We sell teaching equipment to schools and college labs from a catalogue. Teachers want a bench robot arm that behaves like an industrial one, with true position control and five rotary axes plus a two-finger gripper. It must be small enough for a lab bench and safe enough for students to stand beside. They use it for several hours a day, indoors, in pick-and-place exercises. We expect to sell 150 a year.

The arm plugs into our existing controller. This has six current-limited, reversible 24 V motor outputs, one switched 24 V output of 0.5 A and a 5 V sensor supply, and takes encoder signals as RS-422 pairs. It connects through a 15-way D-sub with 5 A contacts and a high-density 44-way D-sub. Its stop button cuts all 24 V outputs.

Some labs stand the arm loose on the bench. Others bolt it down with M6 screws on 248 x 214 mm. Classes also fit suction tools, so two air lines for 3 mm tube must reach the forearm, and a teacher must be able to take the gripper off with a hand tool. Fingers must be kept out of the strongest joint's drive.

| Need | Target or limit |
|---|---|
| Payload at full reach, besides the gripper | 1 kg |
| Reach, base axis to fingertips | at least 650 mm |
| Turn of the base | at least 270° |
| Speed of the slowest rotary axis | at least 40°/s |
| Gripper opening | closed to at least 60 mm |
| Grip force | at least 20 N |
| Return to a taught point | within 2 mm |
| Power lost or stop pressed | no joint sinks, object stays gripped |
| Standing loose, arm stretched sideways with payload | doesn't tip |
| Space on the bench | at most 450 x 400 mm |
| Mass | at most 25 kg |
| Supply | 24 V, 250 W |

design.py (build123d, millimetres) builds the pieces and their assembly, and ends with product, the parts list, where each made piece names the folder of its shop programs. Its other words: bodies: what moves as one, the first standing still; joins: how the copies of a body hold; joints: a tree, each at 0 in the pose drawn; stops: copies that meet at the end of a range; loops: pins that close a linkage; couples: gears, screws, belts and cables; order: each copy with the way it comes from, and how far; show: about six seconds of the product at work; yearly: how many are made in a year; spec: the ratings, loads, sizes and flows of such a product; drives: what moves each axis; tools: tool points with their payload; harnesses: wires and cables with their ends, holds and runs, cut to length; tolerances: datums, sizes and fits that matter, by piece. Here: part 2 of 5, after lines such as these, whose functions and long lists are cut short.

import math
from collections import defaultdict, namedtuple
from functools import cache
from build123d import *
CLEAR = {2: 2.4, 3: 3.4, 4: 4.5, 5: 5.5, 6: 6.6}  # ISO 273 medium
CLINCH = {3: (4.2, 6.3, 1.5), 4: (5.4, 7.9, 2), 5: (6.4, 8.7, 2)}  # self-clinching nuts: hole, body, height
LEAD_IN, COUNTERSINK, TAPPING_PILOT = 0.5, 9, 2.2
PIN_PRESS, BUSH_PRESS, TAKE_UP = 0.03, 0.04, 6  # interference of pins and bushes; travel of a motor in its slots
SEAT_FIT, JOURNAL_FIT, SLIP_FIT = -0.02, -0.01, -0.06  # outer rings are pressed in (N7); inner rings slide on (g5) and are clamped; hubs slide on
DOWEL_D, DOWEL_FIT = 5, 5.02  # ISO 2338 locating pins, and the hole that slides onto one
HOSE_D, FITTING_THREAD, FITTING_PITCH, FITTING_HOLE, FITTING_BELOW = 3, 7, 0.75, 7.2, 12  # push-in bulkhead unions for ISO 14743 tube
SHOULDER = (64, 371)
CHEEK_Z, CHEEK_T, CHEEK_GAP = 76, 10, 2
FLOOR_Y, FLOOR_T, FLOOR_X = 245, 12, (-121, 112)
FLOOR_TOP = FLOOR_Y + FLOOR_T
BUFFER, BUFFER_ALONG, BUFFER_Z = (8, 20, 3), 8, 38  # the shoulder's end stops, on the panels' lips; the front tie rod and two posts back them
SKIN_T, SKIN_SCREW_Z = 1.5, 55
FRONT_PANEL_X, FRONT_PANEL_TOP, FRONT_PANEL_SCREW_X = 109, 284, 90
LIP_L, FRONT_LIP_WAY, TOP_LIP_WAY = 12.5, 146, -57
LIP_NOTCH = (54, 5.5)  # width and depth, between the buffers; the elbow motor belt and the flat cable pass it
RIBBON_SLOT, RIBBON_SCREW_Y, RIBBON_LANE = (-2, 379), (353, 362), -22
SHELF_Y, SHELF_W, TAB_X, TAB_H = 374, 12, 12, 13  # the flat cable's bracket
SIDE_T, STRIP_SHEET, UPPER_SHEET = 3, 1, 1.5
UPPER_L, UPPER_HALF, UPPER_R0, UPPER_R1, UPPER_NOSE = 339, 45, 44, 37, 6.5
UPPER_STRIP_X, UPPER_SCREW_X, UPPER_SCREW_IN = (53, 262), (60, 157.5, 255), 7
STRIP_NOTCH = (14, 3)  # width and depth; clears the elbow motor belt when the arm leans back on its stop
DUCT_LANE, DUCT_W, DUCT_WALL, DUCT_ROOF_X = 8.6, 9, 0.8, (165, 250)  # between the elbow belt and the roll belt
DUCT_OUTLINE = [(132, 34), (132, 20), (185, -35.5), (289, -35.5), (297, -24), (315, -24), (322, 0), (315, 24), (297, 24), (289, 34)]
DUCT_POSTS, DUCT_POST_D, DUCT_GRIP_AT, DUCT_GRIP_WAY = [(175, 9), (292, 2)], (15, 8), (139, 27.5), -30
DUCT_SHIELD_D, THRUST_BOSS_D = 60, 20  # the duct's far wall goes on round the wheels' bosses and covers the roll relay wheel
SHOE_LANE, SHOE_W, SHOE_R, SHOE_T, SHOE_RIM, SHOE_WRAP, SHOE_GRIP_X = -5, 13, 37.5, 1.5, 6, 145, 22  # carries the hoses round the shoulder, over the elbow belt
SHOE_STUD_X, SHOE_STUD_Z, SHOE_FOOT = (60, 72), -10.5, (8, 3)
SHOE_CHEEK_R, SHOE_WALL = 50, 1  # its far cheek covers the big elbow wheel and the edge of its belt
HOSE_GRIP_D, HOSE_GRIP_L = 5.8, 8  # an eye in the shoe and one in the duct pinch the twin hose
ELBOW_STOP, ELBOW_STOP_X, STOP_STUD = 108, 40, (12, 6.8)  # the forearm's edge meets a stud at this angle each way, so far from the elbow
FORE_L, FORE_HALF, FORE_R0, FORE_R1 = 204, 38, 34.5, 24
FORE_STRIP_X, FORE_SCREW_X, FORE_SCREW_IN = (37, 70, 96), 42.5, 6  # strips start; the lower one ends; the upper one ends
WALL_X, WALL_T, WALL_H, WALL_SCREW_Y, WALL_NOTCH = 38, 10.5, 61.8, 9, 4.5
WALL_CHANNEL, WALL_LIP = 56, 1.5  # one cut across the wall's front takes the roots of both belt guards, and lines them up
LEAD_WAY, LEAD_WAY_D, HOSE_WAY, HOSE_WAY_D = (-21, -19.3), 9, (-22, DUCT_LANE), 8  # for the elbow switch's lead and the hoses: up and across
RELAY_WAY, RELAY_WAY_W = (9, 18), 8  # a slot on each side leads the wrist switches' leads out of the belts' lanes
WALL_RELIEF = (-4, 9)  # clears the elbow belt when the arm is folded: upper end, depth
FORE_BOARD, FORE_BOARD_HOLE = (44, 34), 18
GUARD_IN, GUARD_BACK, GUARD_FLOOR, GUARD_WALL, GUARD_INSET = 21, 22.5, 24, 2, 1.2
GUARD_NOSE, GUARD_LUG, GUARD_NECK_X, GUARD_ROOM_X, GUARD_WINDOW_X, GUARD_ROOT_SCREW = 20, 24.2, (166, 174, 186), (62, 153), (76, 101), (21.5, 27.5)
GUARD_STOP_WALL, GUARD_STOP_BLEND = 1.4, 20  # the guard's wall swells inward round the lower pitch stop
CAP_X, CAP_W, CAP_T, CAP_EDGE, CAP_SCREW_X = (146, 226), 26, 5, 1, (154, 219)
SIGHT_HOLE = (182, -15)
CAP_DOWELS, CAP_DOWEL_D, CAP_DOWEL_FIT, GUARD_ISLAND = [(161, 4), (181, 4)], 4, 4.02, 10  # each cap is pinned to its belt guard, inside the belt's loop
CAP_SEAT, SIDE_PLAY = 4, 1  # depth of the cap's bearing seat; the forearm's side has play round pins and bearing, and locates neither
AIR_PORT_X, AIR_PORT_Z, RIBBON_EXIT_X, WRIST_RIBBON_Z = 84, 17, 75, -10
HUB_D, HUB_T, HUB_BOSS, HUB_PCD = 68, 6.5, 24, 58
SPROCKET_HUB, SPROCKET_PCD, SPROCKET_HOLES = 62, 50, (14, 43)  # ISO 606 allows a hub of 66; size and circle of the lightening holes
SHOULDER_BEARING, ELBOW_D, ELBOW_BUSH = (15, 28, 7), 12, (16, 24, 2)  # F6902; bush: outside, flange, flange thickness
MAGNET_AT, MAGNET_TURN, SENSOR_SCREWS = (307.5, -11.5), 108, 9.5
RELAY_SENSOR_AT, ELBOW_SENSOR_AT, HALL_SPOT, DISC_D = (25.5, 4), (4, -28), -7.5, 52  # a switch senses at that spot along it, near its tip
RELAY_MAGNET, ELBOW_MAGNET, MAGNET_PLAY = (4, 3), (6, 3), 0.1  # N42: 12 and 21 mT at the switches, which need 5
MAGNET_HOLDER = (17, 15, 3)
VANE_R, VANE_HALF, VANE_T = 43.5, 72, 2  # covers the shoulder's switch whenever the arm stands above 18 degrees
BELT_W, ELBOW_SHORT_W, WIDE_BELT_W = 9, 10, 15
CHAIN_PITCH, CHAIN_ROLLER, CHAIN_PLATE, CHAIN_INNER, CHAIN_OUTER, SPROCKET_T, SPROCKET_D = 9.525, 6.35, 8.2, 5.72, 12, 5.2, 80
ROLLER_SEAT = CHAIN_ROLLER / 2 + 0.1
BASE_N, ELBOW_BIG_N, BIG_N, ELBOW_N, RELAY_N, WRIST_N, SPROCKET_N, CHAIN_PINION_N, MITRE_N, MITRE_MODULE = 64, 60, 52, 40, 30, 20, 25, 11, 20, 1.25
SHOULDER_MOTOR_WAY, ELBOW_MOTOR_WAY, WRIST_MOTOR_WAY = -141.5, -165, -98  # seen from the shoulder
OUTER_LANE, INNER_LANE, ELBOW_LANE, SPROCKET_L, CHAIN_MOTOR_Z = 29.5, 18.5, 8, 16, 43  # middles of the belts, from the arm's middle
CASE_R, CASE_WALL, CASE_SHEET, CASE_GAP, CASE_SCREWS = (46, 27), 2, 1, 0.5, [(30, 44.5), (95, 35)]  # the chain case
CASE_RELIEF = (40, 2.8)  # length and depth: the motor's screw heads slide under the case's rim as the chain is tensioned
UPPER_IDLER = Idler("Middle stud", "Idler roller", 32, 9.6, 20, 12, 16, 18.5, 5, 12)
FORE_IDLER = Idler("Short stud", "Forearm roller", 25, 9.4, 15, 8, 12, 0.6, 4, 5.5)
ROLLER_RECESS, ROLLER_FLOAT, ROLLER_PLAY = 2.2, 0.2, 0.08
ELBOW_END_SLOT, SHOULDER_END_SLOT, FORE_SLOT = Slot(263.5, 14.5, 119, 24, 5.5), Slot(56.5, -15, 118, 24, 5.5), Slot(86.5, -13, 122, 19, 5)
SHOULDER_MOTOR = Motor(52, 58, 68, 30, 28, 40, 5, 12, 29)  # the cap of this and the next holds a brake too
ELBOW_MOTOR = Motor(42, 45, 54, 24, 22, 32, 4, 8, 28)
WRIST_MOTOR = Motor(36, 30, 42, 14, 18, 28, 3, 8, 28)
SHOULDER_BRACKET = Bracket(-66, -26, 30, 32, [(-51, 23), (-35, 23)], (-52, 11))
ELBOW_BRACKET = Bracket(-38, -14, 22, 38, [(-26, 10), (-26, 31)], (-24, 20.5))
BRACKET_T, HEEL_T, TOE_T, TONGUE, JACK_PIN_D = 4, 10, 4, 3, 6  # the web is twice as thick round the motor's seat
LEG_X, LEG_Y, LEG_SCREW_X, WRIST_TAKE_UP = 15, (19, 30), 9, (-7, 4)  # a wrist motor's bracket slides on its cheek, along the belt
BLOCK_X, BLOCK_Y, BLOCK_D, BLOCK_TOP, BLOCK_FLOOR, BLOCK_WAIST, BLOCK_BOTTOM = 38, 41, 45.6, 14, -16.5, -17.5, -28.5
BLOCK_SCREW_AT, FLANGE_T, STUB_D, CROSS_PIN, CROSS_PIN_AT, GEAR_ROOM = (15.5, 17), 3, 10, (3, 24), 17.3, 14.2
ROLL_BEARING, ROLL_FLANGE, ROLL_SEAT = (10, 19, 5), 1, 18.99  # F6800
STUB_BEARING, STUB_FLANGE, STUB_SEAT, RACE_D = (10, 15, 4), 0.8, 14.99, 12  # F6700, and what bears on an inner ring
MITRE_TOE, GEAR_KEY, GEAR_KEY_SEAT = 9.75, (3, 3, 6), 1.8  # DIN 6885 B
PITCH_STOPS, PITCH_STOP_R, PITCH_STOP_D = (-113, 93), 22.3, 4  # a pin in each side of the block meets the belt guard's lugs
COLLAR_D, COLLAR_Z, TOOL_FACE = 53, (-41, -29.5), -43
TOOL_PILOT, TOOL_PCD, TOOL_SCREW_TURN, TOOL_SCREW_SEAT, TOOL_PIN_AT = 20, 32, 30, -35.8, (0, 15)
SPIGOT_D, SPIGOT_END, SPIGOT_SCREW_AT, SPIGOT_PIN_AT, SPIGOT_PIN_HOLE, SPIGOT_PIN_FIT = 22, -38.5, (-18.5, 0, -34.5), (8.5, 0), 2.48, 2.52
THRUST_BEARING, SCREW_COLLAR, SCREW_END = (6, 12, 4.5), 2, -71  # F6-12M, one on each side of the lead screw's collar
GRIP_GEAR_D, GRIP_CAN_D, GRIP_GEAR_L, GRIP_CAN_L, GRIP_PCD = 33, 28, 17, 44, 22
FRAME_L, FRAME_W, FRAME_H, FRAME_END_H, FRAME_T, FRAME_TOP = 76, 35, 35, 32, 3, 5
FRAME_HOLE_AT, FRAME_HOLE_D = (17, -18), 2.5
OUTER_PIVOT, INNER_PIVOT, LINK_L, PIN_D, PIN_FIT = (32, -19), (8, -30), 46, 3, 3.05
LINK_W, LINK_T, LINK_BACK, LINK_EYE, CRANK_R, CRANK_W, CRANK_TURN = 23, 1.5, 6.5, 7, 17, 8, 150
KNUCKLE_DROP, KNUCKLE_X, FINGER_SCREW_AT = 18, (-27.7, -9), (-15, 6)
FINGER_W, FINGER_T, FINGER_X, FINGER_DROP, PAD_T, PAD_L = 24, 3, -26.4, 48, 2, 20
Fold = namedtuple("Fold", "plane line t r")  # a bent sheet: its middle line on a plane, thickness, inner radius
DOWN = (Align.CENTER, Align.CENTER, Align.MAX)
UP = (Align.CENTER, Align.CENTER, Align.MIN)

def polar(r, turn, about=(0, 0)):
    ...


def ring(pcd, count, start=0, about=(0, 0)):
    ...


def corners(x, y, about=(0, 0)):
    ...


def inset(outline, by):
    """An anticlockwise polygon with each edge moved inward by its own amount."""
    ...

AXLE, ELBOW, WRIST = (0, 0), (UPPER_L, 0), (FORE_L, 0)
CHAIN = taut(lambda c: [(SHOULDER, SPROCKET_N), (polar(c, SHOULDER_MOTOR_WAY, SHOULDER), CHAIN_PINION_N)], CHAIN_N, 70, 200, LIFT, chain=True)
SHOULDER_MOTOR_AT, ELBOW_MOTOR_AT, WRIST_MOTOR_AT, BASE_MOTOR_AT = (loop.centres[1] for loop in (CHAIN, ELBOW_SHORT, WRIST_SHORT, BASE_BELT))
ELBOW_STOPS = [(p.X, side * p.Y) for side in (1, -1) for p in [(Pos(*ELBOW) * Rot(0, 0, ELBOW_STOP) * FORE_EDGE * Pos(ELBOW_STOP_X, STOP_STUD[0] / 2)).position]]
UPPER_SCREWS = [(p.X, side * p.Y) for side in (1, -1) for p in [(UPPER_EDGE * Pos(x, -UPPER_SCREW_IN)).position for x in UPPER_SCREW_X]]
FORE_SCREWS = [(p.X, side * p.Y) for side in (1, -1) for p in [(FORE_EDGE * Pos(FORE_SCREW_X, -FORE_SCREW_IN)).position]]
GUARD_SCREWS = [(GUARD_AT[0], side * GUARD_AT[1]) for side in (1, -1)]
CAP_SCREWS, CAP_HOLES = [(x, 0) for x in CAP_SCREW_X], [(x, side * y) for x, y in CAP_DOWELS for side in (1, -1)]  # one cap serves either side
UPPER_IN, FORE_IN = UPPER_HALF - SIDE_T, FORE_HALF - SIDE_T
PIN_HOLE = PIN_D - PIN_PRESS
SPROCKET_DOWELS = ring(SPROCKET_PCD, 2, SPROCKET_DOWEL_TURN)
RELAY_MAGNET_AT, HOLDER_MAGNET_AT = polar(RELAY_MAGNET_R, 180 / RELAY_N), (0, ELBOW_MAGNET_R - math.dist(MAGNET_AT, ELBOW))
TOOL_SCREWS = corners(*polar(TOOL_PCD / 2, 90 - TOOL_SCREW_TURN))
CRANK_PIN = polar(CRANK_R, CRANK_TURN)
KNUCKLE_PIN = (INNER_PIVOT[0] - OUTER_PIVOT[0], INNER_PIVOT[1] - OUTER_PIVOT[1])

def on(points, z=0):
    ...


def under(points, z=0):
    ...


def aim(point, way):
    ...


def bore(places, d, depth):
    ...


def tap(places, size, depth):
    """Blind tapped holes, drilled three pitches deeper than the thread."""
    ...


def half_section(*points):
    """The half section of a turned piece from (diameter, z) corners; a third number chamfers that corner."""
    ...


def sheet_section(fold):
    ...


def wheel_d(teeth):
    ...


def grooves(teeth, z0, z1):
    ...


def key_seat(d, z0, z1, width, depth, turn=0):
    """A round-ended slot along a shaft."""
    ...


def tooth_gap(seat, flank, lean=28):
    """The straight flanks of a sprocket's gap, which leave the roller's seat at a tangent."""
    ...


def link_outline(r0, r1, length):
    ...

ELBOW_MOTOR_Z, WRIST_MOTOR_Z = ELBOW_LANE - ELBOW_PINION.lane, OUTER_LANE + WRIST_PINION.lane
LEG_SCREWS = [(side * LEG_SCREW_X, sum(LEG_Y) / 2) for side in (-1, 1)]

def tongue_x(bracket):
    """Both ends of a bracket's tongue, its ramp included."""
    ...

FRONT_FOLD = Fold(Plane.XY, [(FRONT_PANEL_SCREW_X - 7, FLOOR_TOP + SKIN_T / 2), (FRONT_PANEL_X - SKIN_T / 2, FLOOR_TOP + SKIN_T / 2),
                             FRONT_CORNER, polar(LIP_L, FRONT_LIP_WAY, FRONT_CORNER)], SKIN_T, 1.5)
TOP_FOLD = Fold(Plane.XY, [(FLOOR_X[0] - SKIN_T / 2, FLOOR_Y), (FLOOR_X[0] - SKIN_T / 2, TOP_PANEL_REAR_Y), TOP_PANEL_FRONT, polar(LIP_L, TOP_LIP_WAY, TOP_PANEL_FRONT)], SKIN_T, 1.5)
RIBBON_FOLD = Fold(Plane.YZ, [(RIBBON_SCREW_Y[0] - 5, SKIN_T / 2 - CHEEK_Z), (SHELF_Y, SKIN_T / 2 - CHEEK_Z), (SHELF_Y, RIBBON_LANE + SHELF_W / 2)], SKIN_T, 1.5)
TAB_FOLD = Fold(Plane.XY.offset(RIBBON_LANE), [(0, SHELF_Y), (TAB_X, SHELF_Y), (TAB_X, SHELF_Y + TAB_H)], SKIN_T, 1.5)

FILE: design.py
def make_front_panel():
    with BuildPart() as panel:
        extrude(sheet_section(FRONT_FOLD), CHEEK_Z - 0.5, both=True)
        bore([aim((FRONT_PANEL_SCREW_X, FLOOR_TOP + SKIN_T, side * SKIN_SCREW_Z), (0, 1, 0)) for side in (-1, 1)], CLEAR[4], SKIN_T)
    return panel.part


def make_top_panel():
    with BuildPart() as panel:
        extrude(sheet_section(TOP_FOLD), CHEEK_Z - 0.5, both=True)
        with BuildSketch(Plane(TOP_FOLD.line[-1], (0, 0, 1), (*polar(1, TOP_LIP_WAY + 90), 0))):
            RectangleRounded(LIP_NOTCH[0], 2 * LIP_NOTCH[1], 2)
        extrude(amount=SKIN_T, both=True, mode=Mode.SUBTRACT)
        bore([aim((FLOOR_X[0], FLOOR_Y + FLOOR_T / 2, side * SKIN_SCREW_Z), (1, 0, 0)) for side in (-1, 1)], CLEAR[4], SKIN_T)
    return panel.part


def make_stop_buffer():
    with BuildPart() as buffer:
        with BuildSketch():
            RectangleRounded(BUFFER[1], BUFFER[0], 1)
        extrude(amount=BUFFER[2])
    return buffer.part


def make_cable_bracket():
    with BuildPart() as bracket:
        extrude(sheet_section(RIBBON_FOLD), SHELF_W / 2, both=True)
        extrude(sheet_section(TAB_FOLD), SHELF_W / 2, both=True)
        bore(on([(0, y) for y in RIBBON_SCREW_Y], SKIN_T - CHEEK_Z), CLEAR[3], SKIN_T)
    return bracket.part


def motor_bracket(bracket, motor, motor_at, front):
    """A milled angle whose tongue slides in the turret floor. A jack screw in its heel pushes on a pin of the floor, and so sets and keeps the tension.
    The motor's face lies on z = 0; front: the corners of the web between toe and motor."""
    axle, r, (start, end) = (0, motor_at[1] - FLOOR_TOP), motor.d / 2 + 3, tongue_x(bracket)
    with BuildPart() as angle:
        with BuildSketch():
            Polygon((bracket.x0, 0), (start, 0), (start + TONGUE, -TONGUE), (end, -TONGUE), (end, TOE_T), *front, axle, polar(r, 150, axle), (bracket.x0, HEEL_T), align=None)
            with Locations(axle):
                Circle(r)
        extrude(amount=BRACKET_T, both=True)
        with BuildSketch() as foot:
            Polygon((bracket.x0, 0), (end, 0), (end, TOE_T), (bracket.heel + 8, TOE_T), (bracket.heel, HEEL_T), (bracket.x0, HEEL_T), align=None)
            fillet(foot.vertices().filter_by(lambda v: bracket.heel < v.X < end), 9)
        extrude(amount=bracket.foot)
        bore(under([axle], -BRACKET_T), motor.d + 1, BRACKET_T)
        bore(on([axle], BRACKET_T), motor.boss + 0.1, BRACKET_T)
        bore(on(ring(motor.pcd, 4, 45, axle), BRACKET_T), CLEAR[motor.screw], BRACKET_T)
        with BuildSketch(Plane.XZ):
            with Locations(*bracket.slots):
                SlotCenterToCenter(TAKE_UP, CLEAR[5])
            with Locations(bracket.jack):
                SlotCenterToCenter(TAKE_UP, CLEAR[JACK_PIN_D])
        extrude(amount=-HEEL_T, mode=Mode.SUBTRACT)
        bore([aim((bracket.x0, HEEL_T / 2, bracket.jack[1]), (-1, 0, 0))], 5, bracket.jack[0] - bracket.x0)
    return angle.part


def make_shoulder_bracket():
    return motor_bracket(SHOULDER_BRACKET, SHOULDER_MOTOR, SHOULDER_MOTOR_AT, [(28, 36)])


def make_elbow_bracket():
    return motor_bracket(ELBOW_BRACKET, ELBOW_MOTOR, ELBOW_MOTOR_AT, [(12, 14), (6, 27), (6, 41), (12, 54)])  # it passes behind the shoulder motor


def make_wrist_bracket():
    leg = CHEEK_Z - WRIST_MOTOR_Z
    with BuildPart() as bracket:  # the motor's face lies on z = 0; the leg stands on the cheek
        with BuildSketch() as plate:
            Circle(WRIST_MOTOR.d / 2 + 0.5)
            with Locations((0, LEG_Y[1] / 2)):
                RectangleRounded(2 * LEG_X, LEG_Y[1], 2)
            fillet(plate.vertices().filter_by(lambda v: 1 < v.Y < LEG_Y[0]), 7)
        extrude(amount=BRACKET_T)
        with BuildSketch():
            with Locations((0, sum(LEG_Y) / 2)):
                RectangleRounded(2 * LEG_X, LEG_Y[1] - LEG_Y[0], 2)
        extrude(amount=-leg)
        bore(on([AXLE], BRACKET_T), WRIST_MOTOR.boss + 0.1, BRACKET_T)
        bore(on(ring(WRIST_MOTOR.pcd, 4, 45), BRACKET_T), CLEAR[WRIST_MOTOR.screw], BRACKET_T)
        tap(under(LEG_SCREWS, -leg), 4, 11)
    return bracket.part


CHAIN_SPAN = math.dist(SHOULDER, SHOULDER_MOTOR_AT)
CASE = Pos(*SHOULDER) * Rot(0, 0, SHOULDER_MOTOR_WAY)
CASE_Z = CHAIN_MOTOR_Z + BRACKET_T


def make_chain_case_back():
    motor = (CHAIN_SPAN, 0)
    with BuildPart() as back:  # the upper arm's side closes the rest of this face
        with BuildSketch():
            add(link_outline(*CASE_R, CHAIN_SPAN))
            Circle(SPROCKET_D / 2 + 1, mode=Mode.SUBTRACT)
            with Locations((22, 0)):
                Rectangle(CHAIN_SPAN, CHAIN_SPAN, align=(Align.MAX, Align.CENTER), mode=Mode.SUBTRACT)
        extrude(amount=CASE_SHEET)
        bore(on([motor], CASE_SHEET), SHOULDER_MOTOR.boss, CASE_SHEET)
        bore(on(ring(SHOULDER_MOTOR.pcd, 4, 45 - SHOULDER_MOTOR_WAY, motor), CASE_SHEET), CLEAR[SHOULDER_MOTOR.screw], CASE_SHEET)
    return back.part


def make_lower_chain_case():
    height = CHEEK_Z - CASE_Z - CASE_SHEET - CASE_GAP
    with BuildPart() as half:
        extrude(Pos(0, 0, -CASE_GAP) * link_outline(*CASE_R, CHAIN_SPAN), height - CASE_GAP, dir=(0, 0, -1))
        with Locations(*CASE_SCREWS):
            Cylinder(3.5, height, align=DOWN)
        with BuildSketch(Plane.XY.offset(-CASE_GAP - CASE_WALL)):
            add(link_outline(*[r - CASE_WALL for r in CASE_R], CHAIN_SPAN))
        extrude(amount=-height, mode=Mode.SUBTRACT)
        bore(on([AXLE], -CASE_GAP), HUB_BOSS + TAKE_UP + 1, CASE_WALL)
        with Locations((CHAIN_SPAN + CASE_R[1], 0, -height)):
            Box(2 * CASE_RELIEF[0], 2 * CASE_R[0], 2 * CASE_RELIEF[1], mode=Mode.SUBTRACT)
        bore(on(CASE_SCREWS), TAPPING_PILOT, height)
        split(bisect_by=Plane.ZX.offset(0.25))
    return half.part


def make_upper_chain_case():
    with BuildPart() as half:  # lifts out after the far buffer post and two screws, and bares the chain's connecting link
        add(make_lower_chain_case())
        mirror(about=Plane.XZ, mode=Mode.REPLACE)
    return half.part


# The upper arm

CIRCLIP = {8: (7.6, 0.8, 3.2), 12: (11.5, 1, 3.3), 15: (14.3, 1, 3.6)}  # DIN 471: groove, thickness, lug
BEARING_FLANGE = 1.5
SHOULDER_CLIP_Z, ELBOW_CLIP_Z = CHEEK_Z + CHEEK_T + BEARING_FLANGE + 0.1, UPPER_HALF + ELBOW_BUSH[2] + 0.1
HUB_END = CHEEK_Z + CHEEK_T + BEARING_FLANGE - SHOULDER_BEARING[2] - 0.1
HUB_SET_Z, CENTRE_HOLE = 70, 3
SHIM_PACK = 1.5  # DIN 988 shims under the far circlip, picked to leave 0.1 to 0.2 of float whatever coat and plates add


def clipped_shaft(d, fit, clip_z, end, centre=0):
    groove, t, _ = CIRCLIP[d]
    half = [(d - fit, clip_z), (groove, clip_z), (groove, clip_z + t + 0.1), (d - fit, clip_z + t + 0.1), (d - fit, end, LEAD_IN)]
    half += [(centre, end), (0, end - centre / 2)] if centre else [(0, end)]
    with BuildPart() as shaft:
        revolve(half_section(*[(p[0], -p[1], *p[2:]) for p in half[::-1]], *half), Axis.Z)
    return shaft.part


def make_shoulder_shaft():
    clip_z = SHOULDER_CLIP_Z + SHIM_PACK / 2
    return clipped_shaft(SHOULDER_BEARING[0], 0.02, clip_z, clip_z + 3)


def make_elbow_shaft():
    clip_z = ELBOW_CLIP_Z + SHIM_PACK / 2
    return clipped_shaft(ELBOW_D, 0.02, clip_z, clip_z + 3, CENTRE_HOLE)


def make_arm_hub():
    d, inner = SHOULDER_BEARING[0], UPPER_IN - HUB_T
    with BuildPart() as hub:
        revolve(half_section((d, inner, LEAD_IN), (HUB_D, inner, LEAD_IN), (HUB_D, UPPER_IN), (HUB_BOSS - 0.05, UPPER_IN), (HUB_BOSS - 0.05, CHEEK_Z - 1, LEAD_IN),
                             (d + 3.5, CHEEK_Z - 1), (d + 3.5, HUB_END), (d, HUB_END, 0.3)), Axis.Z)
        bore(on(ring(HUB_PCD, 3), UPPER_IN), 4, HUB_T)
        bore(on(ring(SPROCKET_PCD, 3, 60), UPPER_IN), 5, HUB_T)
        bore(on(SPROCKET_DOWELS, UPPER_IN), DOWEL_FIT, HUB_T)
        bore([aim((-HUB_BOSS / 2, 0, HUB_SET_Z), (-1, 0, 0))], 5, HUB_BOSS / 2)
    return hub.part


def make_sprocket():
    back, root = SPROCKET_L - SPROCKET_T, SPROCKET_D - 8
    with BuildPart() as sprocket:  # the teeth are relieved on both sides
        revolve(half_section((HUB_BOSS, 0, LEAD_IN), (SPROCKET_HUB, 0), (SPROCKET_HUB, back), (root, back), (SPROCKET_D, back + 1),
                             (SPROCKET_D, SPROCKET_L - 1), (root, SPROCKET_L), (HUB_BOSS, SPROCKET_L, LEAD_IN)), Axis.Z)
        bore(on(ring(SPROCKET_HOLES[1], 3), SPROCKET_L), SPROCKET_HOLES[0], SPROCKET_L)
        with BuildSketch(Plane.XY.offset(SPROCKET_L)):
            with PolarLocations(CHAIN.radii[0], SPROCKET_N):
                Circle(ROLLER_SEAT)
                Polygon(*tooth_gap(ROLLER_SEAT, 5), align=None)
        extrude(amount=-SPROCKET_T, mode=Mode.SUBTRACT)
        bore(on(ring(SPROCKET_PCD, 3, 60), SPROCKET_L), CLEAR[5], SPROCKET_L)
        bore(on(SPROCKET_DOWELS, SPROCKET_L), DOWEL_D - PIN_PRESS, SPROCKET_L)
    return sprocket.part


def upper_side():
    with BuildPart() as side:
        with BuildSketch():
            add(link_outline(UPPER_R0, UPPER_R1, UPPER_L - UPPER_NOSE))
            for slot in (ELBOW_END_SLOT, SHOULDER_END_SLOT):
                with Locations(slot[:2]):
                    SlotOverall(slot.length, slot.width, rotation=slot.turn, mode=Mode.SUBTRACT)
        extrude(amount=SIDE_T)
        bore(on([AXLE], SIDE_T), HUB_BOSS, SIDE_T)
        bore(on([ELBOW], SIDE_T), ELBOW_BUSH[0], SIDE_T)
        bore(on(UPPER_SCREWS, SIDE_T), CLEAR[4], SIDE_T)
    return side.part


def make_upper_near_side():
    with BuildPart() as side:
        add(upper_side())
        bore(on(ring(HUB_PCD, 3), SIDE_T), CLEAR[4], SIDE_T)
        with Locations(*under(ring(HUB_PCD, 1))):
            CounterSinkHole(CLEAR[4] / 2, COUNTERSINK / 2, counter_sink_angle=90)
        bore(on(ring(SENSOR_SCREWS, 2, MAGNET_TURN, MAGNET_AT), SIDE_T), CLEAR[2], SIDE_T)
    return side.part


def make_upper_far_side():
    with BuildPart() as side:
        add(upper_side())
        bore(on(ring(SPROCKET_PCD, 3, 60) + ELBOW_STOPS, SIDE_T), CLEAR[5], SIDE_T)
        bore(on(SPROCKET_DOWELS, SIDE_T), DOWEL_FIT, SIDE_T)
        bore(on(DUCT_POSTS, SIDE_T), CLEAR[3], SIDE_T)
    return side.part


def make_stop_stud():
    d, length = STOP_STUD
    with BuildPart() as stud:
        revolve(half_section((5, 0), (d, 0, 0.3), (d, length, 0.3), (5, length)), Axis.Z)
    return stud.part


def make_home_vane():
    with BuildPart() as vane:
        with BuildSketch():
            Circle(VANE_R)
            Polygon(AXLE, *[polar(2 * VANE_R, 180 + k * VANE_HALF) for k in (-1, 0, 1)], align=None, mode=Mode.INTERSECT)
            Circle(HUB_PCD / 2 - 7, mode=Mode.SUBTRACT)
        extrude(amount=VANE_T)
        fillet(vane.edges().filter_by(Axis.Z), 1)
        bore(on(ring(HUB_PCD, 3)[1:], VANE_T), CLEAR[4], VANE_T)
    return vane.part


def strip_fold(half, depth, t):
    return Fold(Plane.YZ, [(-depth, t / 2 - half), (-t / 2, t / 2 - half), (-t / 2, half - t / 2), (-depth, half - t / 2)], t, t)


UPPER_FOLD, FORE_FOLD = strip_fold(UPPER_IN, 14, UPPER_SHEET), strip_fold(FORE_IN, 11, STRIP_SHEET)


def closing_strip(fold, x0, x1, screws, screw_in, hole=CLEAR[4]):
    half = fold.line[-1][1] + fold.t / 2
    with BuildPart() as strip:
        extrude(Pos(x0, 0) * sheet_section(fold), x1 - x0, dir=(1, 0, 0))
        bore(on([(x, -screw_in) for x in screws], half), hole, 2 * half)
    return strip.part


def make_upper_strip():
    with BuildPart() as strip:
        add(closing_strip(UPPER_FOLD, *UPPER_STRIP_X, UPPER_SCREW_X, UPPER_SCREW_IN, CLINCH[4][0]))
        bore([aim((x, 0, SHOE_STUD_Z), (0, 1, 0)) for x in SHOE_STUD_X], 3, UPPER_SHEET)
        with Locations((UPPER_STRIP_X[0], 0, ELBOW_LANE)):
            Box(2 * STRIP_NOTCH[1], 2 * UPPER_SHEET, STRIP_NOTCH[0], mode=Mode.SUBTRACT)
    return strip.part


SHOE_GRIP, DUCT_GRIP = Pos(SHOE_GRIP_X, SHOE_R + HOSE_D / 2, SHOE_LANE), Pos(*DUCT_GRIP_AT, DUCT_LANE) * Rot(0, 0, DUCT_GRIP_WAY)


def hose_eye(width):
    with BuildPart(mode=Mode.PRIVATE) as eye:
        Box(HOSE_GRIP_L, DUCT_W, width)
        bore([aim((HOSE_GRIP_L / 2, 0, 0), (1, 0, 0))], HOSE_GRIP_D, HOSE_GRIP_L)
    return eye.part


def make_hose_shoe():
    inner, rim, roof, (width, foot) = SHOE_R - SHOE_T, SHOE_R + SHOE_RIM, UPPER_R0 - UPPER_SHEET, SHOE_FOOT
    heel, toe = SHOE_STUD_X[0] - 6, SHOE_STUD_X[1] + 5
    with BuildPart() as shoe:
        with BuildSketch(Plane.YZ, mode=Mode.PRIVATE) as channel:
            with Locations((inner, SHOE_LANE)):
                Rectangle(rim - inner, SHOE_W, align=(Align.MIN, Align.CENTER))
            with Locations((rim, SHOE_LANE)):
                Rectangle(2 * SHOE_RIM, SHOE_W - 2 * SHOE_WALL, mode=Mode.SUBTRACT)
        with BuildSketch(Plane.YZ):
            add(channel.sketch_local)
            with Locations((rim, SHOE_LANE + SHOE_W / 2)):
                Rectangle(SHOE_CHEEK_R - rim, SHOE_WALL, align=(Align.MIN, Align.MAX))
        revolve(axis=Axis.Z, revolution_arc=SHOE_WRAP)
        extrude(channel.sketch, SHOE_GRIP_X - HOSE_GRIP_L, dir=(1, 0, 0))
        with Locations(SHOE_GRIP):
            add(hose_eye(SHOE_W))
        with BuildSketch(Plane.XY.offset(SHOE_STUD_Z)):  # the arm by which it hangs from the top strip
            Polygon((-5, inner), (heel, inner), (heel, roof - foot), (toe, roof - foot), (toe, roof), (-5, roof), align=None)
        extrude(amount=width / 2, both=True)
        bore([aim((x, roof, SHOE_STUD_Z), (0, 1, 0)) for x in SHOE_STUD_X], CLEAR[3], foot)
    return shoe.part

def make_elbow_duct():
    """A flat pocket that takes the slack of flat cable and hoses as the elbow folds, and keeps it from the belts on both sides."""
    room, far, (foot, tip) = DUCT_W / 2 - DUCT_WALL, DUCT_LANE + DUCT_W / 2, DUCT_POST_D
    with BuildPart() as duct:
        with BuildSketch(Plane.XY.offset(DUCT_LANE)) as outline:
            Polygon(*DUCT_OUTLINE, align=None)
            fillet(outline.vertices().filter_by(lambda v: v.X > DUCT_POSTS[1][0] or v.Y > DUCT_GRIP_AT[1]), 4)
            with Locations(ELBOW_END_SLOT[:2]):
                SlotCenterToCenter(ELBOW_END_SLOT.length - ELBOW_END_SLOT.width, UPPER_IDLER.journal + 1, rotation=ELBOW_END_SLOT.turn, mode=Mode.SUBTRACT)
        extrude(amount=DUCT_W / 2, both=True)
        with BuildSketch(Plane.XY.offset(DUCT_LANE)):  # open but for its floor and a short roof
            Polygon(*inset(DUCT_OUTLINE, [-1, DUCT_WALL, DUCT_WALL] + [-1] * 7), align=None)
            with Locations((sum(DUCT_ROOF_X) / 2, DUCT_OUTLINE[0][1] - DUCT_WALL)):
                Rectangle(DUCT_ROOF_X[1] - DUCT_ROOF_X[0], 3, align=(Align.CENTER, Align.MIN), mode=Mode.SUBTRACT)
        extrude(amount=room, both=True, mode=Mode.SUBTRACT)
        with BuildSketch(Plane.XY.offset(far)):
            with Locations(ELBOW):
                Circle(DUCT_SHIELD_D / 2)
                Circle(THRUST_BOSS_D / 2 + 1, mode=Mode.SUBTRACT)
        extrude(amount=-DUCT_WALL)
        with Locations(DUCT_GRIP):
            add(hose_eye(DUCT_W))
        with Locations(*on(DUCT_POSTS, far)):
            Cone(foot / 2, tip / 2, UPPER_IN - far, align=UP)
        bore(on(DUCT_POSTS, UPPER_IN), TAPPING_PILOT, 12)
    return duct.part


WHEEL_IN, WHEEL_WEB, WHEEL_OUT, WHEEL_BUSH_D, RELAY_BUSH_D = 13.3, (23.5, 24.5), 34.7, 19, 16  # across the arm
WRIST_WHEEL_HOLES, ELBOW_WHEEL_HOLES = (12, 61, 10), (13, 39, 6)  # size, circle and number of the lightening holes
RELAY_RELIEF, TONGUE_TOP = 0.6, 11.7  # the relay wheel's rim and the elbow wheel's tongue run clear of the duct's shield
ELBOW_WHEEL_HALF, ELBOW_STEP, ELBOW_BELT_Z, WASHER_T = 13.1, 2.8, -4.85, 0.6


def make_wrist_wheel():
    small, big = wheel_d(RELAY_N), wheel_d(BIG_N)
    out = UPPER_IN - HUB_T - 0.2
    with BuildPart() as wheel:
        revolve(half_section((WHEEL_BUSH_D, WHEEL_IN, 0.3), (small, WHEEL_IN), (small, WHEEL_WEB[0]), (big, WHEEL_WEB[0]), (big, out), (WHEEL_BUSH_D, out, 0.3)), Axis.Z)
        grooves(RELAY_N, WHEEL_IN, WHEEL_WEB[0])
        grooves(BIG_N, WHEEL_WEB[0], out)
        bore(on(ring(*WRIST_WHEEL_HOLES[1:]), out), WRIST_WHEEL_HOLES[0], out)
    return wheel.part


def make_elbow_double_wheel():
    small, big, half = wheel_d(ELBOW_N), wheel_d(ELBOW_BIG_N), ELBOW_WHEEL_HALF
    with BuildPart() as wheel:
        revolve(half_section((WHEEL_BUSH_D, WASHER_T - half, 0.3), (small, WASHER_T - half), (small, ELBOW_STEP), (big, ELBOW_STEP), (big, half),
                             (WHEEL_BUSH_D, half, 0.3)), Axis.Z)
        grooves(ELBOW_N, WASHER_T - half, ELBOW_STEP)
        grooves(ELBOW_BIG_N, ELBOW_STEP, half)
        bore(on(ring(*ELBOW_WHEEL_HOLES[1:]), half), ELBOW_WHEEL_HOLES[0], 2 * half)
    return wheel.part


def make_belt_washer():
    with BuildPart() as washer:  # runs between two wheels and keeps the elbow belt on its rim
        Cylinder(wheel_d(ELBOW_N) / 2 + 3, WASHER_T, align=UP)
        bore(on([AXLE], WASHER_T), SHOULDER_BEARING[0] + 0.2, WASHER_T)
    return washer.part


def make_elbow_wheel():
    half = ELBOW_WHEEL_HALF
    with BuildPart() as wheel:
        with Locations((0, 0, ELBOW_STEP)):
            Cylinder(wheel_d(ELBOW_N) / 2, half + ELBOW_STEP, align=DOWN)
        grooves(ELBOW_N, -half, ELBOW_STEP)
        with BuildSketch(Plane.XY.offset(ELBOW_STEP)):  # the tongue that is bolted to the cross wall
            Circle(14)
            Rectangle(WALL_X, 28, align=(Align.MIN, Align.CENTER))
        extrude(amount=TONGUE_TOP - ELBOW_STEP)
        Cylinder(THRUST_BOSS_D / 2, half, align=UP)
        bore(on([AXLE], half), ELBOW_D, 2 * half)
        tap([aim((WALL_X, side * WALL_SCREW_Y, ELBOW_LANE), (1, 0, 0)) for side in (-1, 1)], 4, 12)
        bore([aim((-14, 0, ELBOW_LANE), (-1, 0, 0))], 5, 14)
    return wheel.part


def make_relay_wheel():
    big, small, boss, rim = wheel_d(RELAY_N), wheel_d(WRIST_N), THRUST_BOSS_D, WHEEL_IN + RELAY_RELIEF
    with BuildPart() as wheel:  # the home magnet lies flush in the disc between the two belts
        revolve(half_section((RELAY_BUSH_D, WHEEL_IN, 0.3), (boss, WHEEL_IN), (boss, rim), (big, rim), (big, WHEEL_WEB[0]), (DISC_D, WHEEL_WEB[0]), (DISC_D, WHEEL_WEB[1]),
                             (small, WHEEL_WEB[1]), (small, WHEEL_OUT), (RELAY_BUSH_D, WHEEL_OUT, 0.3)), Axis.Z)
        grooves(RELAY_N, WHEEL_IN, WHEEL_WEB[0])
        grooves(WRIST_N, WHEEL_WEB[1], WHEEL_OUT)
        bore(on([RELAY_MAGNET_AT], WHEEL_WEB[1]), RELAY_MAGNET[0] + MAGNET_PLAY, RELAY_MAGNET[1])
    return wheel.part


def make_magnet_holder():
    length, width, t = MAGNET_HOLDER
    with BuildPart() as holder:
        with BuildSketch():
            with Locations((0, 4 - width / 2)):
                RectangleRounded(length, width, 3)
        extrude(amount=t)
        bore(on(ring(SENSOR_SCREWS, 2), t), 2, t)
        bore(on([HOLDER_MAGNET_AT], t), ELBOW_MAGNET[0] + MAGNET_PLAY, t)
    return holder.part


ELBOW_ROLLER_HALF, AXLE_NECK = 8.6, (9, 13.5, 23.5)  # the axle is necked where the wrist belts pass
AXLE_CLIP_Z = ELBOW_ROLLER_HALF - ROLLER_RECESS + ROLLER_FLOAT / 4  # from the elbow belt's middle


def idler_clip_z(idler):
    return idler.body + idler.length - ROLLER_RECESS + 2 * ROLLER_FLOAT


def idler_stud(idler):
    groove, t, _ = CIRCLIP[idler.journal]
    d, clip = idler.journal - ROLLER_PLAY, idler_clip_z(idler)
    with BuildPart() as stud:
        revolve(half_section((0, 0), (idler.foot, 0), (idler.foot, idler.body), (d, idler.body), (d, clip), (groove, clip), (groove, clip + t + 0.1), (d, clip + t + 0.1),
                             (d, clip + 2, 0.3), (0, clip + 2)), Axis.Z)
        tap(under([AXLE]), idler.screw, idler.thread)
    return stud.part


def make_short_stud():
    return idler_stud(FORE_IDLER)


def make_middle_stud():
    return idler_stud(UPPER_IDLER)


def make_idler_axle():
    d, (groove, t, _), (neck, start, end) = UPPER_IDLER.journal - ROLLER_PLAY, CIRCLIP[UPPER_IDLER.journal], AXLE_NECK
    near, far = ELBOW_BELT_Z - AXLE_CLIP_Z, ELBOW_BELT_Z + AXLE_CLIP_Z
    recesses = [(neck, -end, -start), (groove, near - t - 0.1, near), (groove, far, far + t + 0.1), (neck, start, end)]
    with BuildPart() as axle:
        revolve(half_section((0, -UPPER_IN), (d, -UPPER_IN, LEAD_IN), *[p for floor, a, b in recesses for p in ((d, a), (floor, a), (floor, b), (d, b))],
                             (d, UPPER_IN, LEAD_IN), (0, UPPER_IN)), Axis.Z)
        tap(on([AXLE], UPPER_IN) + under([AXLE], -UPPER_IN), UPPER_IDLER.screw, UPPER_IDLER.thread)
    return axle.part


def recessed_roller(idler):
    floor = idler.length - ROLLER_RECESS
    with BuildPart() as roller:  # its circlip lies in the recess
        revolve(half_section((idler.journal, 0, 0.3), (idler.d, 0, 0.2), (idler.d, idler.length, 0.2), (idler.recess, idler.length), (idler.recess, floor), (idler.journal, floor)), Axis.Z)
    return roller.part


def make_idler_roller():
    return recessed_roller(UPPER_IDLER)


def make_forearm_roller():
    return recessed_roller(FORE_IDLER)


def make_elbow_roller():
    d, lane, end, floor = UPPER_IDLER.d, (WIDE_BELT_W + 0.4) / 2, ELBOW_ROLLER_HALF, ELBOW_ROLLER_HALF - ROLLER_RECESS
    half = [(d, lane), (d + 3, lane), (d + 3, end), (UPPER_IDLER.recess, end), (UPPER_IDLER.recess, floor), (UPPER_IDLER.journal, floor)]
    with BuildPart() as roller:  # its flanges lead the belt onto the elbow wheel; a circlip lies in each recess
        revolve(half_section(*[(across, -z) for across, z in half[::-1]], *half), Axis.Z)
    return roller.part


# The forearm

def make_forearm_side():
    with BuildPart() as side:
        with BuildSketch():
            add(link_outline(FORE_R0, FORE_R1, FORE_L))
            with Locations(FORE_SLOT[:2]):
                SlotOverall(FORE_SLOT.length, FORE_SLOT.width, rotation=FORE_SLOT.turn, mode=Mode.SUBTRACT)
        extrude(amount=SIDE_T)
        bore(on([AXLE], SIDE_T), ELBOW_D, SIDE_T)
        bore(on([WRIST], SIDE_T), STUB_BEARING[1] + 2 + SIDE_PLAY, SIDE_T)
        bore(on(CAP_DOWELS, SIDE_T), CAP_DOWEL_D + SIDE_PLAY, SIDE_T)
        bore(on(FORE_SCREWS + GUARD_SCREWS, SIDE_T), CLEAR[4], SIDE_T)
        bore(on(CAP_SCREWS, SIDE_T), 3, SIDE_T)
        bore(on([SIGHT_HOLE], SIDE_T), CLEAR[3], SIDE_T)
        bore(on(ring(SENSOR_SCREWS, 2, 0, RELAY_SENSOR_AT) + ring(SENSOR_SCREWS, 2, 0, ELBOW_SENSOR_AT), SIDE_T), 2, SIDE_T)
    return side.part


def make_cross_wall():
    half, front, (up, across) = FORE_IN - STRIP_SHEET, WALL_X + WALL_T, RELAY_WAY
    with BuildPart() as wall:
        with BuildSketch(Plane.YZ.offset(WALL_X)):
            RectangleRounded(WALL_H, 2 * half, 1.5)
            with Locations((0, -half), (0, half)):  # ways for the belts
                RectangleRounded(37, 22, 3.5, mode=Mode.SUBTRACT)
            for side in (-1, 1):
                SlotCenterPoint((up, side * half), (up, side * across), RELAY_WAY_W, mode=Mode.SUBTRACT)
            with Locations((WALL_H / 2, DUCT_LANE)):  # way for the flat cable
                RectangleRounded(2 * WALL_NOTCH, 20, 3.5, mode=Mode.SUBTRACT)
        extrude(amount=WALL_T + WALL_LIP)
        with Locations((front + WALL_LIP / 2, 0)):
            Box(WALL_LIP, WALL_CHANNEL, 2 * half, mode=Mode.SUBTRACT)
        with BuildSketch(Plane.YZ.offset(WALL_X)):
            with Locations((WALL_RELIEF[0], ELBOW_BELT_Z)):
                RectangleRounded(WALL_H, WIDE_BELT_W + 2, 3.5, align=(Align.MAX, Align.CENTER))
        extrude(amount=WALL_RELIEF[1], mode=Mode.SUBTRACT)
        bore([aim((front, *LEAD_WAY), (1, 0, 0))], LEAD_WAY_D, WALL_T)
        bore([aim((front, *HOSE_WAY), (1, 0, 0))], HOSE_WAY_D, WALL_T)
        bore([aim((front, y, z), (1, 0, 0)) for y, z in corners(*GUARD_ROOT_SCREW)], CLEAR[3], WALL_T)
        bore([aim((front, side * WALL_SCREW_Y, ELBOW_LANE), (1, 0, 0)) for side in (-1, 1)], CLEAR[4], WALL_T)
        bore([aim((front, 0, side * FORE_BOARD_HOLE), (1, 0, 0)) for side in (-1, 1)], 3, WALL_T)
        tap(on(FORE_SCREWS, half) + under(FORE_SCREWS, -half), 4, 9.5)
    return wall.part


def make_forearm_lower_strip():
    with BuildPart() as strip:
        add(closing_strip(FORE_FOLD, *FORE_STRIP_X[:2], [FORE_SCREW_X], FORE_SCREW_IN))
        with BuildSketch(Plane.XZ):  # clears the elbow belt when the arm is folded
            with Locations((WALL_X, -ELBOW_BELT_Z)):
                RectangleRounded(2 * WALL_RELIEF[1], WIDE_BELT_W + 2, 1.5)
        extrude(amount=STRIP_SHEET, mode=Mode.SUBTRACT)
    return strip.part


def make_forearm_top_strip():
    with BuildPart() as strip:
        add(closing_strip(FORE_FOLD, *FORE_STRIP_X[::2], [FORE_SCREW_X], FORE_SCREW_IN))
        bore([aim((AIR_PORT_X, 0, side * AIR_PORT_Z), (0, 1, 0)) for side in (-1, 1)], FITTING_HOLE, STRIP_SHEET)
        with BuildSketch(Plane.XZ):  # the flat cable's loop rolls through here as the gripper motor swings by
            with Locations((FORE_STRIP_X[2], 0)):
                RectangleRounded(2 * (FORE_STRIP_X[2] - RIBBON_EXIT_X), 24, 1.5)
        extrude(amount=STRIP_SHEET, mode=Mode.SUBTRACT)
    return strip.part


def make_wrist_cap():
    with BuildPart() as cap:
        with BuildSketch():
            with Locations((sum(CAP_X) / 2, 0)):
                SlotOverall(CAP_X[1] - CAP_X[0], CAP_W)
        extrude(amount=CAP_T)
        chamfer(cap.edges().group_by(Axis.Z)[-1], CAP_EDGE)
        bore(under([WRIST]), STUB_SEAT, CAP_SEAT)
        bore(under(CAP_HOLES), CAP_DOWEL_FIT, CAP_SEAT - 0.5)
        bore(under(CAP_HOLES), CAP_DOWEL_D - 0.2, CAP_SEAT)
        bore(on(CAP_SCREWS, CAP_T), CLEAR[3], CAP_T)
    return cap.part


def forearm_edge(x, inside):
    """The half depth of the forearm at x, less a margin."""
    return FORE_R0 + (FORE_R1 - FORE_R0) * x / FORE_L - inside


def make_far_belt_guard():
    """A tray that shuts belt, idler and pulley in, makes a box of the forearm's side, and carries the cap. The far one holds the roll pulley's inner bearing."""
    root, (wide, *neck), lane = WALL_X + WALL_T, GUARD_NECK_X, GUARD_NOSE - GUARD_WALL
    pin = math.degrees(math.asin(PITCH_STOP_D / 2 / PITCH_STOP_R))
    tenon = [(x, (WALL_CHANNEL + SLIP_FIT) / 2) for x in (root, root + 2 * WALL_LIP)]
    edge = tenon + [(x, forearm_edge(x, GUARD_INSET)) for x in (GUARD_ROOM_X[0] - GUARD_WALL, wide)] + [(x, GUARD_NOSE) for x in neck]
    lower, upper = ([(x, side * y) for x, y in edge] + [polar(GUARD_LUG, stop + side * pin, WRIST)] for side, stop in zip((-1, 1), PITCH_STOPS))
    with BuildPart() as guard:
        with BuildSketch(Plane.XY.offset(GUARD_IN)) as outline:
            Polygon(*lower, WRIST, *upper[::-1], align=None)
            with Locations(WRIST):
                Circle(GUARD_NOSE)
            fillet(outline.vertices().filter_by(lambda v: v.X < FORE_L and math.dist((v.X, v.Y), WRIST) < GUARD_NOSE + 0.1), 2.1)
        extrude(amount=FORE_IN - GUARD_IN)
        with BuildSketch(Plane.XY.offset(GUARD_FLOOR)) as room:
            Polygon(*[(x, side * forearm_edge(x, GUARD_INSET + GUARD_WALL)) for side in (-1, 1) for x in GUARD_ROOM_X[::-side]], align=None)
            fillet(room.vertices(), 3)
            SlotCenterPoint((FORE_L / 2, 0), WRIST, 2 * lane)
            with Locations(polar(PITCH_STOP_R, PITCH_STOPS[0], WRIST)):
                Circle(PITCH_STOP_R - GUARD_NOSE + GUARD_STOP_WALL, mode=Mode.SUBTRACT)
            fillet(room.vertices().filter_by(lambda v: neck[1] < v.X < FORE_L - 1), GUARD_STOP_BLEND)
            SlotCenterPoint((Vector(CAP_DOWELS[0]) + Vector(CAP_DOWELS[1])) / 2, CAP_DOWELS[1], GUARD_ISLAND, mode=Mode.SUBTRACT)
            with Locations((sum(GUARD_WINDOW_X) / 2, -FORE_R0)):  # the roller fills this gap
                Rectangle(GUARD_WINDOW_X[1] - GUARD_WINDOW_X[0], FORE_R0)
        extrude(amount=FORE_IN, mode=Mode.SUBTRACT)
        with Locations((0, 0, FORE_IN - GUARD_INSET)):  # room for the strips' flanges
            Box(2 * GUARD_WINDOW_X[1], 2 * FORE_R0, GUARD_INSET, align=UP, mode=Mode.SUBTRACT)
        Box(2 * neck[1], 2 * FORE_R0, GUARD_BACK, align=UP, mode=Mode.SUBTRACT)
        bore(on([WRIST], GUARD_FLOOR), STUB_SEAT, GUARD_FLOOR)
        bore(on(GUARD_SCREWS, FORE_IN), 4, FORE_IN)
        bore(on(CAP_DOWELS, FORE_IN), CAP_DOWEL_D - PIN_PRESS, FORE_IN)
        tap([aim((root, side * GUARD_ROOT_SCREW[0], GUARD_ROOT_SCREW[1]), (-1, 0, 0)) for side in (-1, 1)], 3, 10.5)
    return guard.part


def make_near_belt_guard():
    with BuildPart() as guard:
        add(make_far_belt_guard())
        mirror(about=Plane.XY, mode=Mode.REPLACE)
    return guard.part


# The wrist. No shaft has more than two bearings. The roll pulley runs in the far guard and the cap that is pinned to it.
# The block, with the pitch pulley pressed into it, runs in the near cap and on the roll pulley's inner end.

STUB_IN, STUB_SHOULDER, STUB_TAP = MITRE_TOE + 0.15, GUARD_FLOOR + STUB_FLANGE, (4, 8)
CAP_BEARING_Z = FORE_HALF - STUB_FLANGE
STUB_OUT, STUB_FLOAT = CAP_BEARING_Z + STUB_BEARING[2], 0.2
PITCH_STUB_D, PITCH_COLLAR_D = 12, 14
STUB_RIM, PIN_RELIEF = (STUB_SHOULDER + 0.2, FORE_IN - 0.5), (BLOCK_X - CROSS_PIN[1]) / 2 - 1
GEAR_KEYWAY = (3, MITRE_TOE + 0.25 + GEAR_KEY[2] + GEAR_KEY[0] / 2)  # open at the shaft's end; from where the axes cross
POCKET_END = STUB_FLANGE - BLOCK_FLOOR


def stub_pulley(*inner):
    """A pulley with a journal for the cap's bearing; inner: the half section of its other end."""
    d, (low, high), shoulder = STUB_D + JOURNAL_FIT, STUB_RIM, CAP_BEARING_Z - STUB_FLOAT
    with BuildPart() as pulley:
        revolve(half_section(*inner, (inner[-1][0], low), (wheel_d(WRIST_N), low), (wheel_d(WRIST_N), high),
                             (RACE_D, high), (RACE_D, shoulder), (d, shoulder), (d, STUB_OUT, 0.3), (0, STUB_OUT)), Axis.Z)
        grooves(WRIST_N, low, high)
    return pulley.part


def make_wrist_pulley():
    d = PITCH_STUB_D + PIN_PRESS
    with BuildPart() as pulley:  # pressed in up to its collar, in a jig that lines up the pin's hole
        add(stub_pulley((0, STUB_IN), (d, STUB_IN, LEAD_IN), (d, BLOCK_Y / 2), (PITCH_COLLAR_D, BLOCK_Y / 2)))
        bore([aim((0, d / 2, CROSS_PIN_AT), (0, 1, 0))], CROSS_PIN[0], d)
    return pulley.part


def make_roll_pulley():
    d = STUB_D + JOURNAL_FIT
    with BuildPart() as pulley:
        add(stub_pulley((0, STUB_IN), (d, STUB_IN, LEAD_IN), (d, STUB_SHOULDER), (RACE_D, STUB_SHOULDER)))
        key_seat(STUB_D, *GEAR_KEYWAY, GEAR_KEY[0], GEAR_KEY_SEAT)
        tap(under([AXLE], STUB_IN), *STUB_TAP)
    return pulley.part


def make_wrist_block():
    with BuildPart() as block:
        with BuildSketch(Plane.XY.offset(BLOCK_TOP)):
            RectangleRounded(BLOCK_X, BLOCK_Y, 4)
        extrude(amount=BLOCK_WAIST - BLOCK_TOP)
        with BuildSketch(Plane.XY.offset(BLOCK_BOTTOM)):
            Circle(BLOCK_D / 2)
            Rectangle(2 * BLOCK_D, BLOCK_Y, mode=Mode.INTERSECT)
        extrude(amount=BLOCK_WAIST - BLOCK_BOTTOM)
        with BuildSketch(Plane.XY.offset(BLOCK_TOP)):  # room for the mitre gears
            with Locations((0, (POCKET_END - GEAR_ROOM) / 2)):
                RectangleRounded(2 * GEAR_ROOM, POCKET_END + GEAR_ROOM, 5.5)
        extrude(amount=BLOCK_FLOOR - BLOCK_TOP, mode=Mode.SUBTRACT)
        bore(on([AXLE], BLOCK_FLOOR) + under([AXLE], BLOCK_BOTTOM), ROLL_BEARING[1] + 3, ROLL_FLANGE)
        bore(on([AXLE], BLOCK_FLOOR), ROLL_SEAT, BLOCK_FLOOR - BLOCK_BOTTOM)
        bore([aim((0, -BLOCK_Y / 2, 0), (0, -1, 0))], PITCH_STUB_D, BLOCK_Y / 2)
        bore([aim((0, BLOCK_Y / 2, 0), (0, 1, 0))], STUB_SEAT, BLOCK_Y / 2)
        bore([aim((BLOCK_X / 2, -CROSS_PIN_AT, 0), (1, 0, 0))], CROSS_PIN[0], BLOCK_X)  # right through, so that the pin can be driven out
        bore([aim((side * BLOCK_X / 2, -CROSS_PIN_AT, 0), (side, 0, 0)) for side in (-1, 1)], CLEAR[3], PIN_RELIEF)
        bore([aim((0, side * BLOCK_Y / 2, -PITCH_STOP_R), (0, side, 0)) for side in (-1, 1)], PITCH_STOP_D - PIN_PRESS, 9.3)
        tap(on(corners(*BLOCK_SCREW_AT), BLOCK_TOP), 3, 7)
    return block.part


def make_motor_flange():
    with BuildPart() as flange:
        with BuildSketch():
            RectangleRounded(BLOCK_X, BLOCK_Y, 4)
        extrude(amount=FLANGE_T)
        bore(on([AXLE], FLANGE_T), 12.3, FLANGE_T)
        bore(on(corners(*BLOCK_SCREW_AT) + ring(GRIP_PCD, 2), FLANGE_T), CLEAR[3], FLANGE_T)
    return flange.part


HUB_TOP, HUB_BORE, HUB_PITCH, SCREW_D, COUNTERBORE = -6.5, 4.2, 0.75, 6, 7.5
HUB_THREAD_END, THRUST_ROOF = -MITRE_TOE - 1, SPIGOT_END + SCREW_COLLAR + THRUST_BEARING[2]
ROD_FLATS, ROD_SOCKET, ROD_Z, ROD_L = 3, 3.05, -36, 36  # a hexagon rod turns the lead screw, and slides in the coupling


def make_roll_hub():
    d, top, room = ROLL_BEARING[0] + JOURNAL_FIT, COLLAR_Z[1], THRUST_BEARING[1] + 0.1
    with BuildPart() as hub:
        revolve(half_section((room, SPIGOT_END), (SPIGOT_D - 0.03, SPIGOT_END, LEAD_IN), (SPIGOT_D - 0.03, top), (RACE_D, top), (RACE_D, BLOCK_BOTTOM), (d, BLOCK_BOTTOM),
                             (d, HUB_TOP, LEAD_IN), (HUB_BORE, HUB_TOP), (HUB_BORE, THRUST_ROOF), (room, THRUST_ROOF)), Axis.Z)
        key_seat(ROLL_BEARING[0], -GEAR_KEYWAY[1], -GEAR_KEYWAY[0], GEAR_KEY[0], GEAR_KEY_SEAT)
        bore([aim(SPIGOT_SCREW_AT, (-1, 0, 0))], 4, -SPIGOT_SCREW_AT[0])
        bore(under([SPIGOT_PIN_AT], SPIGOT_END), SPIGOT_PIN_HOLE, 6)
    return hub.part


def make_wrist_collar():
    (low, high), pilot, room = COLLAR_Z, TOOL_PILOT - 0.05, THRUST_BEARING[1] + 0.1
    with BuildPart() as collar:  # with the screw in its front out, the whole gripper slides off the hub
        revolve(half_section((CLEAR[SCREW_D], TOOL_FACE - 2.5), (pilot, TOOL_FACE - 2.5, LEAD_IN), (pilot, TOOL_FACE), (TOOL_PCD + 8, TOOL_FACE), (TOOL_PCD + 8, low),
                             (COLLAR_D, low, LEAD_IN), (COLLAR_D, high, LEAD_IN), (SPIGOT_D, high, 0.3), (SPIGOT_D, SPIGOT_END), (room, SPIGOT_END),
                             (room, TOOL_FACE), (CLEAR[SCREW_D], TOOL_FACE)), Axis.Z)
        bore(on(TOOL_SCREWS, high), CLEAR[4], high - TOOL_FACE)
        bore(on(TOOL_SCREWS, high), COUNTERBORE, high - TOOL_SCREW_SEAT)
        bore([aim(SPIGOT_SCREW_AT, (-1, 0, 0))], CLEAR[4], -SPIGOT_SCREW_AT[0])
        bore([aim(SPIGOT_SCREW_AT, (1, 0, 0))], COUNTERBORE, COLLAR_D / 2)
        bore(on([SPIGOT_PIN_AT], SPIGOT_END), SPIGOT_PIN_FIT, 4)
        bore(under([TOOL_PIN_AT], TOOL_FACE), PIN_FIT, 4)
    return collar.part


COUPLING_D, COUPLING_SET_Z, COUPLING_Z, COUPLING_BORE = 11, 6, (-5, 10), (5, 9.5)


def make_coupling():
    low, high = COUPLING_Z
    with BuildPart() as coupling:  # passes torque only: no thrust reaches the motor
        revolve(half_section((ROD_FLATS, low, 0.8), (COUPLING_D, low, LEAD_IN), (COUPLING_D, high, 0.3), (ROD_FLATS, high)), Axis.Z)
        bore(on([AXLE], high), *COUPLING_BORE)
        with BuildSketch(Plane.XY.offset(low)):
            RegularPolygon(ROD_SOCKET / 2, 6, major_radius=False)
        extrude(amount=high - low, mode=Mode.SUBTRACT)
        bore([aim((COUPLING_D / 2, 0, COUPLING_SET_Z), (1, 0, 0))], 3, COUPLING_D / 2)
    return coupling.part


def make_drive_rod():
    with BuildPart() as rod:
        with BuildSketch():
            RegularPolygon(ROD_FLATS / 2, 6, major_radius=False)
        extrude(amount=ROD_L)
    return rod.part


SCREW_TOP, SCREW_THREAD_END = THRUST_ROOF - 0.3, TOOL_FACE - 3


def make_lead_screw():
    d, collar, low, high = SCREW_D - 0.02, THRUST_BEARING[1] - 1, SPIGOT_END, SPIGOT_END + SCREW_COLLAR - 0.05
    with BuildPart() as screw:
        revolve(half_section((0, SCREW_END), (d, SCREW_END, 0.6), (d, low), (collar, low), (collar, high), (d, high), (d, SCREW_TOP, 0.3), (0, SCREW_TOP)), Axis.Z)
        bore(on([AXLE], SCREW_TOP), ROD_FLATS, SCREW_TOP - ROD_Z + 1)
        with BuildSketch(Plane.XY.offset(ROD_Z)):
            RegularPolygon(ROD_SOCKET / 2, 6, major_radius=False)
        extrude(amount=SCREW_TOP - ROD_Z, mode=Mode.SUBTRACT)
    return screw.part


# The gripper

FRAME_IN = FRAME_W / 2 - FRAME_T
LINK_FOLD = Fold(Plane.XZ, [(x, side * (LINK_W - LINK_T) / 2) for side in (-1, 1) for x in (LINK_BACK - LINK_T / 2, -CRANK_R - LINK_EYE)[::side]], LINK_T, 1.5)
KNUCKLE_FOLD = Fold(Plane.YZ, [(y, side * (FRAME_IN + LINK_T / 2)) for side in (-1, 1) for y in (LINK_T / 2 - KNUCKLE_DROP, LINK_EYE)[::side]], LINK_T, 1.5)
FINGER_FOLD = Fold(Plane.XY, [(FINGER_X + FINGER_T / 2, -FINGER_DROP), (FINGER_X + FINGER_T / 2, -KNUCKLE_DROP - FINGER_T / 2),
                              (KNUCKLE_X[1], -KNUCKLE_DROP - FINGER_T / 2)], FINGER_T, FINGER_T)


def make_gripper_frame():
    with BuildPart() as frame:
        with BuildSketch():
            Polygon(*[(side * x, y) for side in (1, -1) for x, y in [(14, -FRAME_H), (FRAME_L / 2, -FRAME_END_H), (FRAME_L / 2, 0)][::side]], align=None)
        extrude(amount=FRAME_W / 2, both=True)
        with Locations((0, -FRAME_TOP - FRAME_H / 2)):
            Box(FRAME_L, FRAME_H, 2 * FRAME_IN, mode=Mode.SUBTRACT)
        bore(on([(side * x, y) for side in (-1, 1) for x, y in (OUTER_PIVOT, INNER_PIVOT)], FRAME_W / 2), PIN_HOLE, FRAME_W)
        bore(on([(side * FRAME_HOLE_AT[0], FRAME_HOLE_AT[1]) for side in (-1, 1)], FRAME_W / 2), FRAME_HOLE_D, FRAME_W)
        bore([aim((0, 0, 0), (0, 1, 0))], TOOL_PILOT, FRAME_TOP)
        bore([aim((x, 0, z), (0, 1, 0)) for z, x in TOOL_SCREWS], 4, FRAME_TOP)
        bore([aim((TOOL_PIN_AT[1], 0, 0), (0, 1, 0))], PIN_HOLE, FRAME_TOP)
    return frame.part


def make_outer_link():
    with BuildPart() as link:
        extrude(sheet_section(LINK_FOLD), 2 * LINK_L, both=True)
        with BuildSketch():
            Polygon((-4, 5.5), (-4, -LINK_L - 4), (LINK_BACK, -LINK_L - 4), (LINK_BACK, 5.5), align=None)
            SlotCenterPoint(polar(CRANK_R / 2, CRANK_TURN), CRANK_PIN, CRANK_W)  # the crank that the nut works
        extrude(amount=LINK_W, both=True, mode=Mode.INTERSECT)
        bore(on([AXLE, (0, -LINK_L)], LINK_W / 2), PIN_FIT, LINK_W)
        bore(on([CRANK_PIN], LINK_W / 2), PIN_HOLE, LINK_W)
    return link.part


def make_inner_link():
    with BuildPart() as link:
        with BuildSketch():
            SlotCenterPoint((0, -LINK_L / 2), AXLE, LINK_EYE)
        extrude(amount=FRAME_IN - 0.2, both=True)
        bore(on([AXLE, (0, -LINK_L)], FRAME_IN), PIN_FIT, 2 * FRAME_IN)
    return link.part


def make_knuckle():
    inner, outer = KNUCKLE_X
    with BuildPart() as knuckle:
        extrude(sheet_section(KNUCKLE_FOLD), LINK_L, both=True)
        with BuildSketch():
            Polygon((inner, -KNUCKLE_DROP), (outer, -KNUCKLE_DROP), (outer, -13), polar(5, -45), polar(5, 110), (-10, 1.5), (-16, -6.5), (inner, -6.5), align=None)
            Circle(5)
        extrude(amount=FRAME_W, both=True, mode=Mode.INTERSECT)
        bore(on([AXLE, KNUCKLE_PIN], FRAME_W / 2), PIN_HOLE, FRAME_W)
        bore([aim((FINGER_SCREW_AT[0], -KNUCKLE_DROP, side * FINGER_SCREW_AT[1]), (0, -1, 0)) for side in (-1, 1)], CLINCH[3][0], LINK_T)
    return knuckle.part
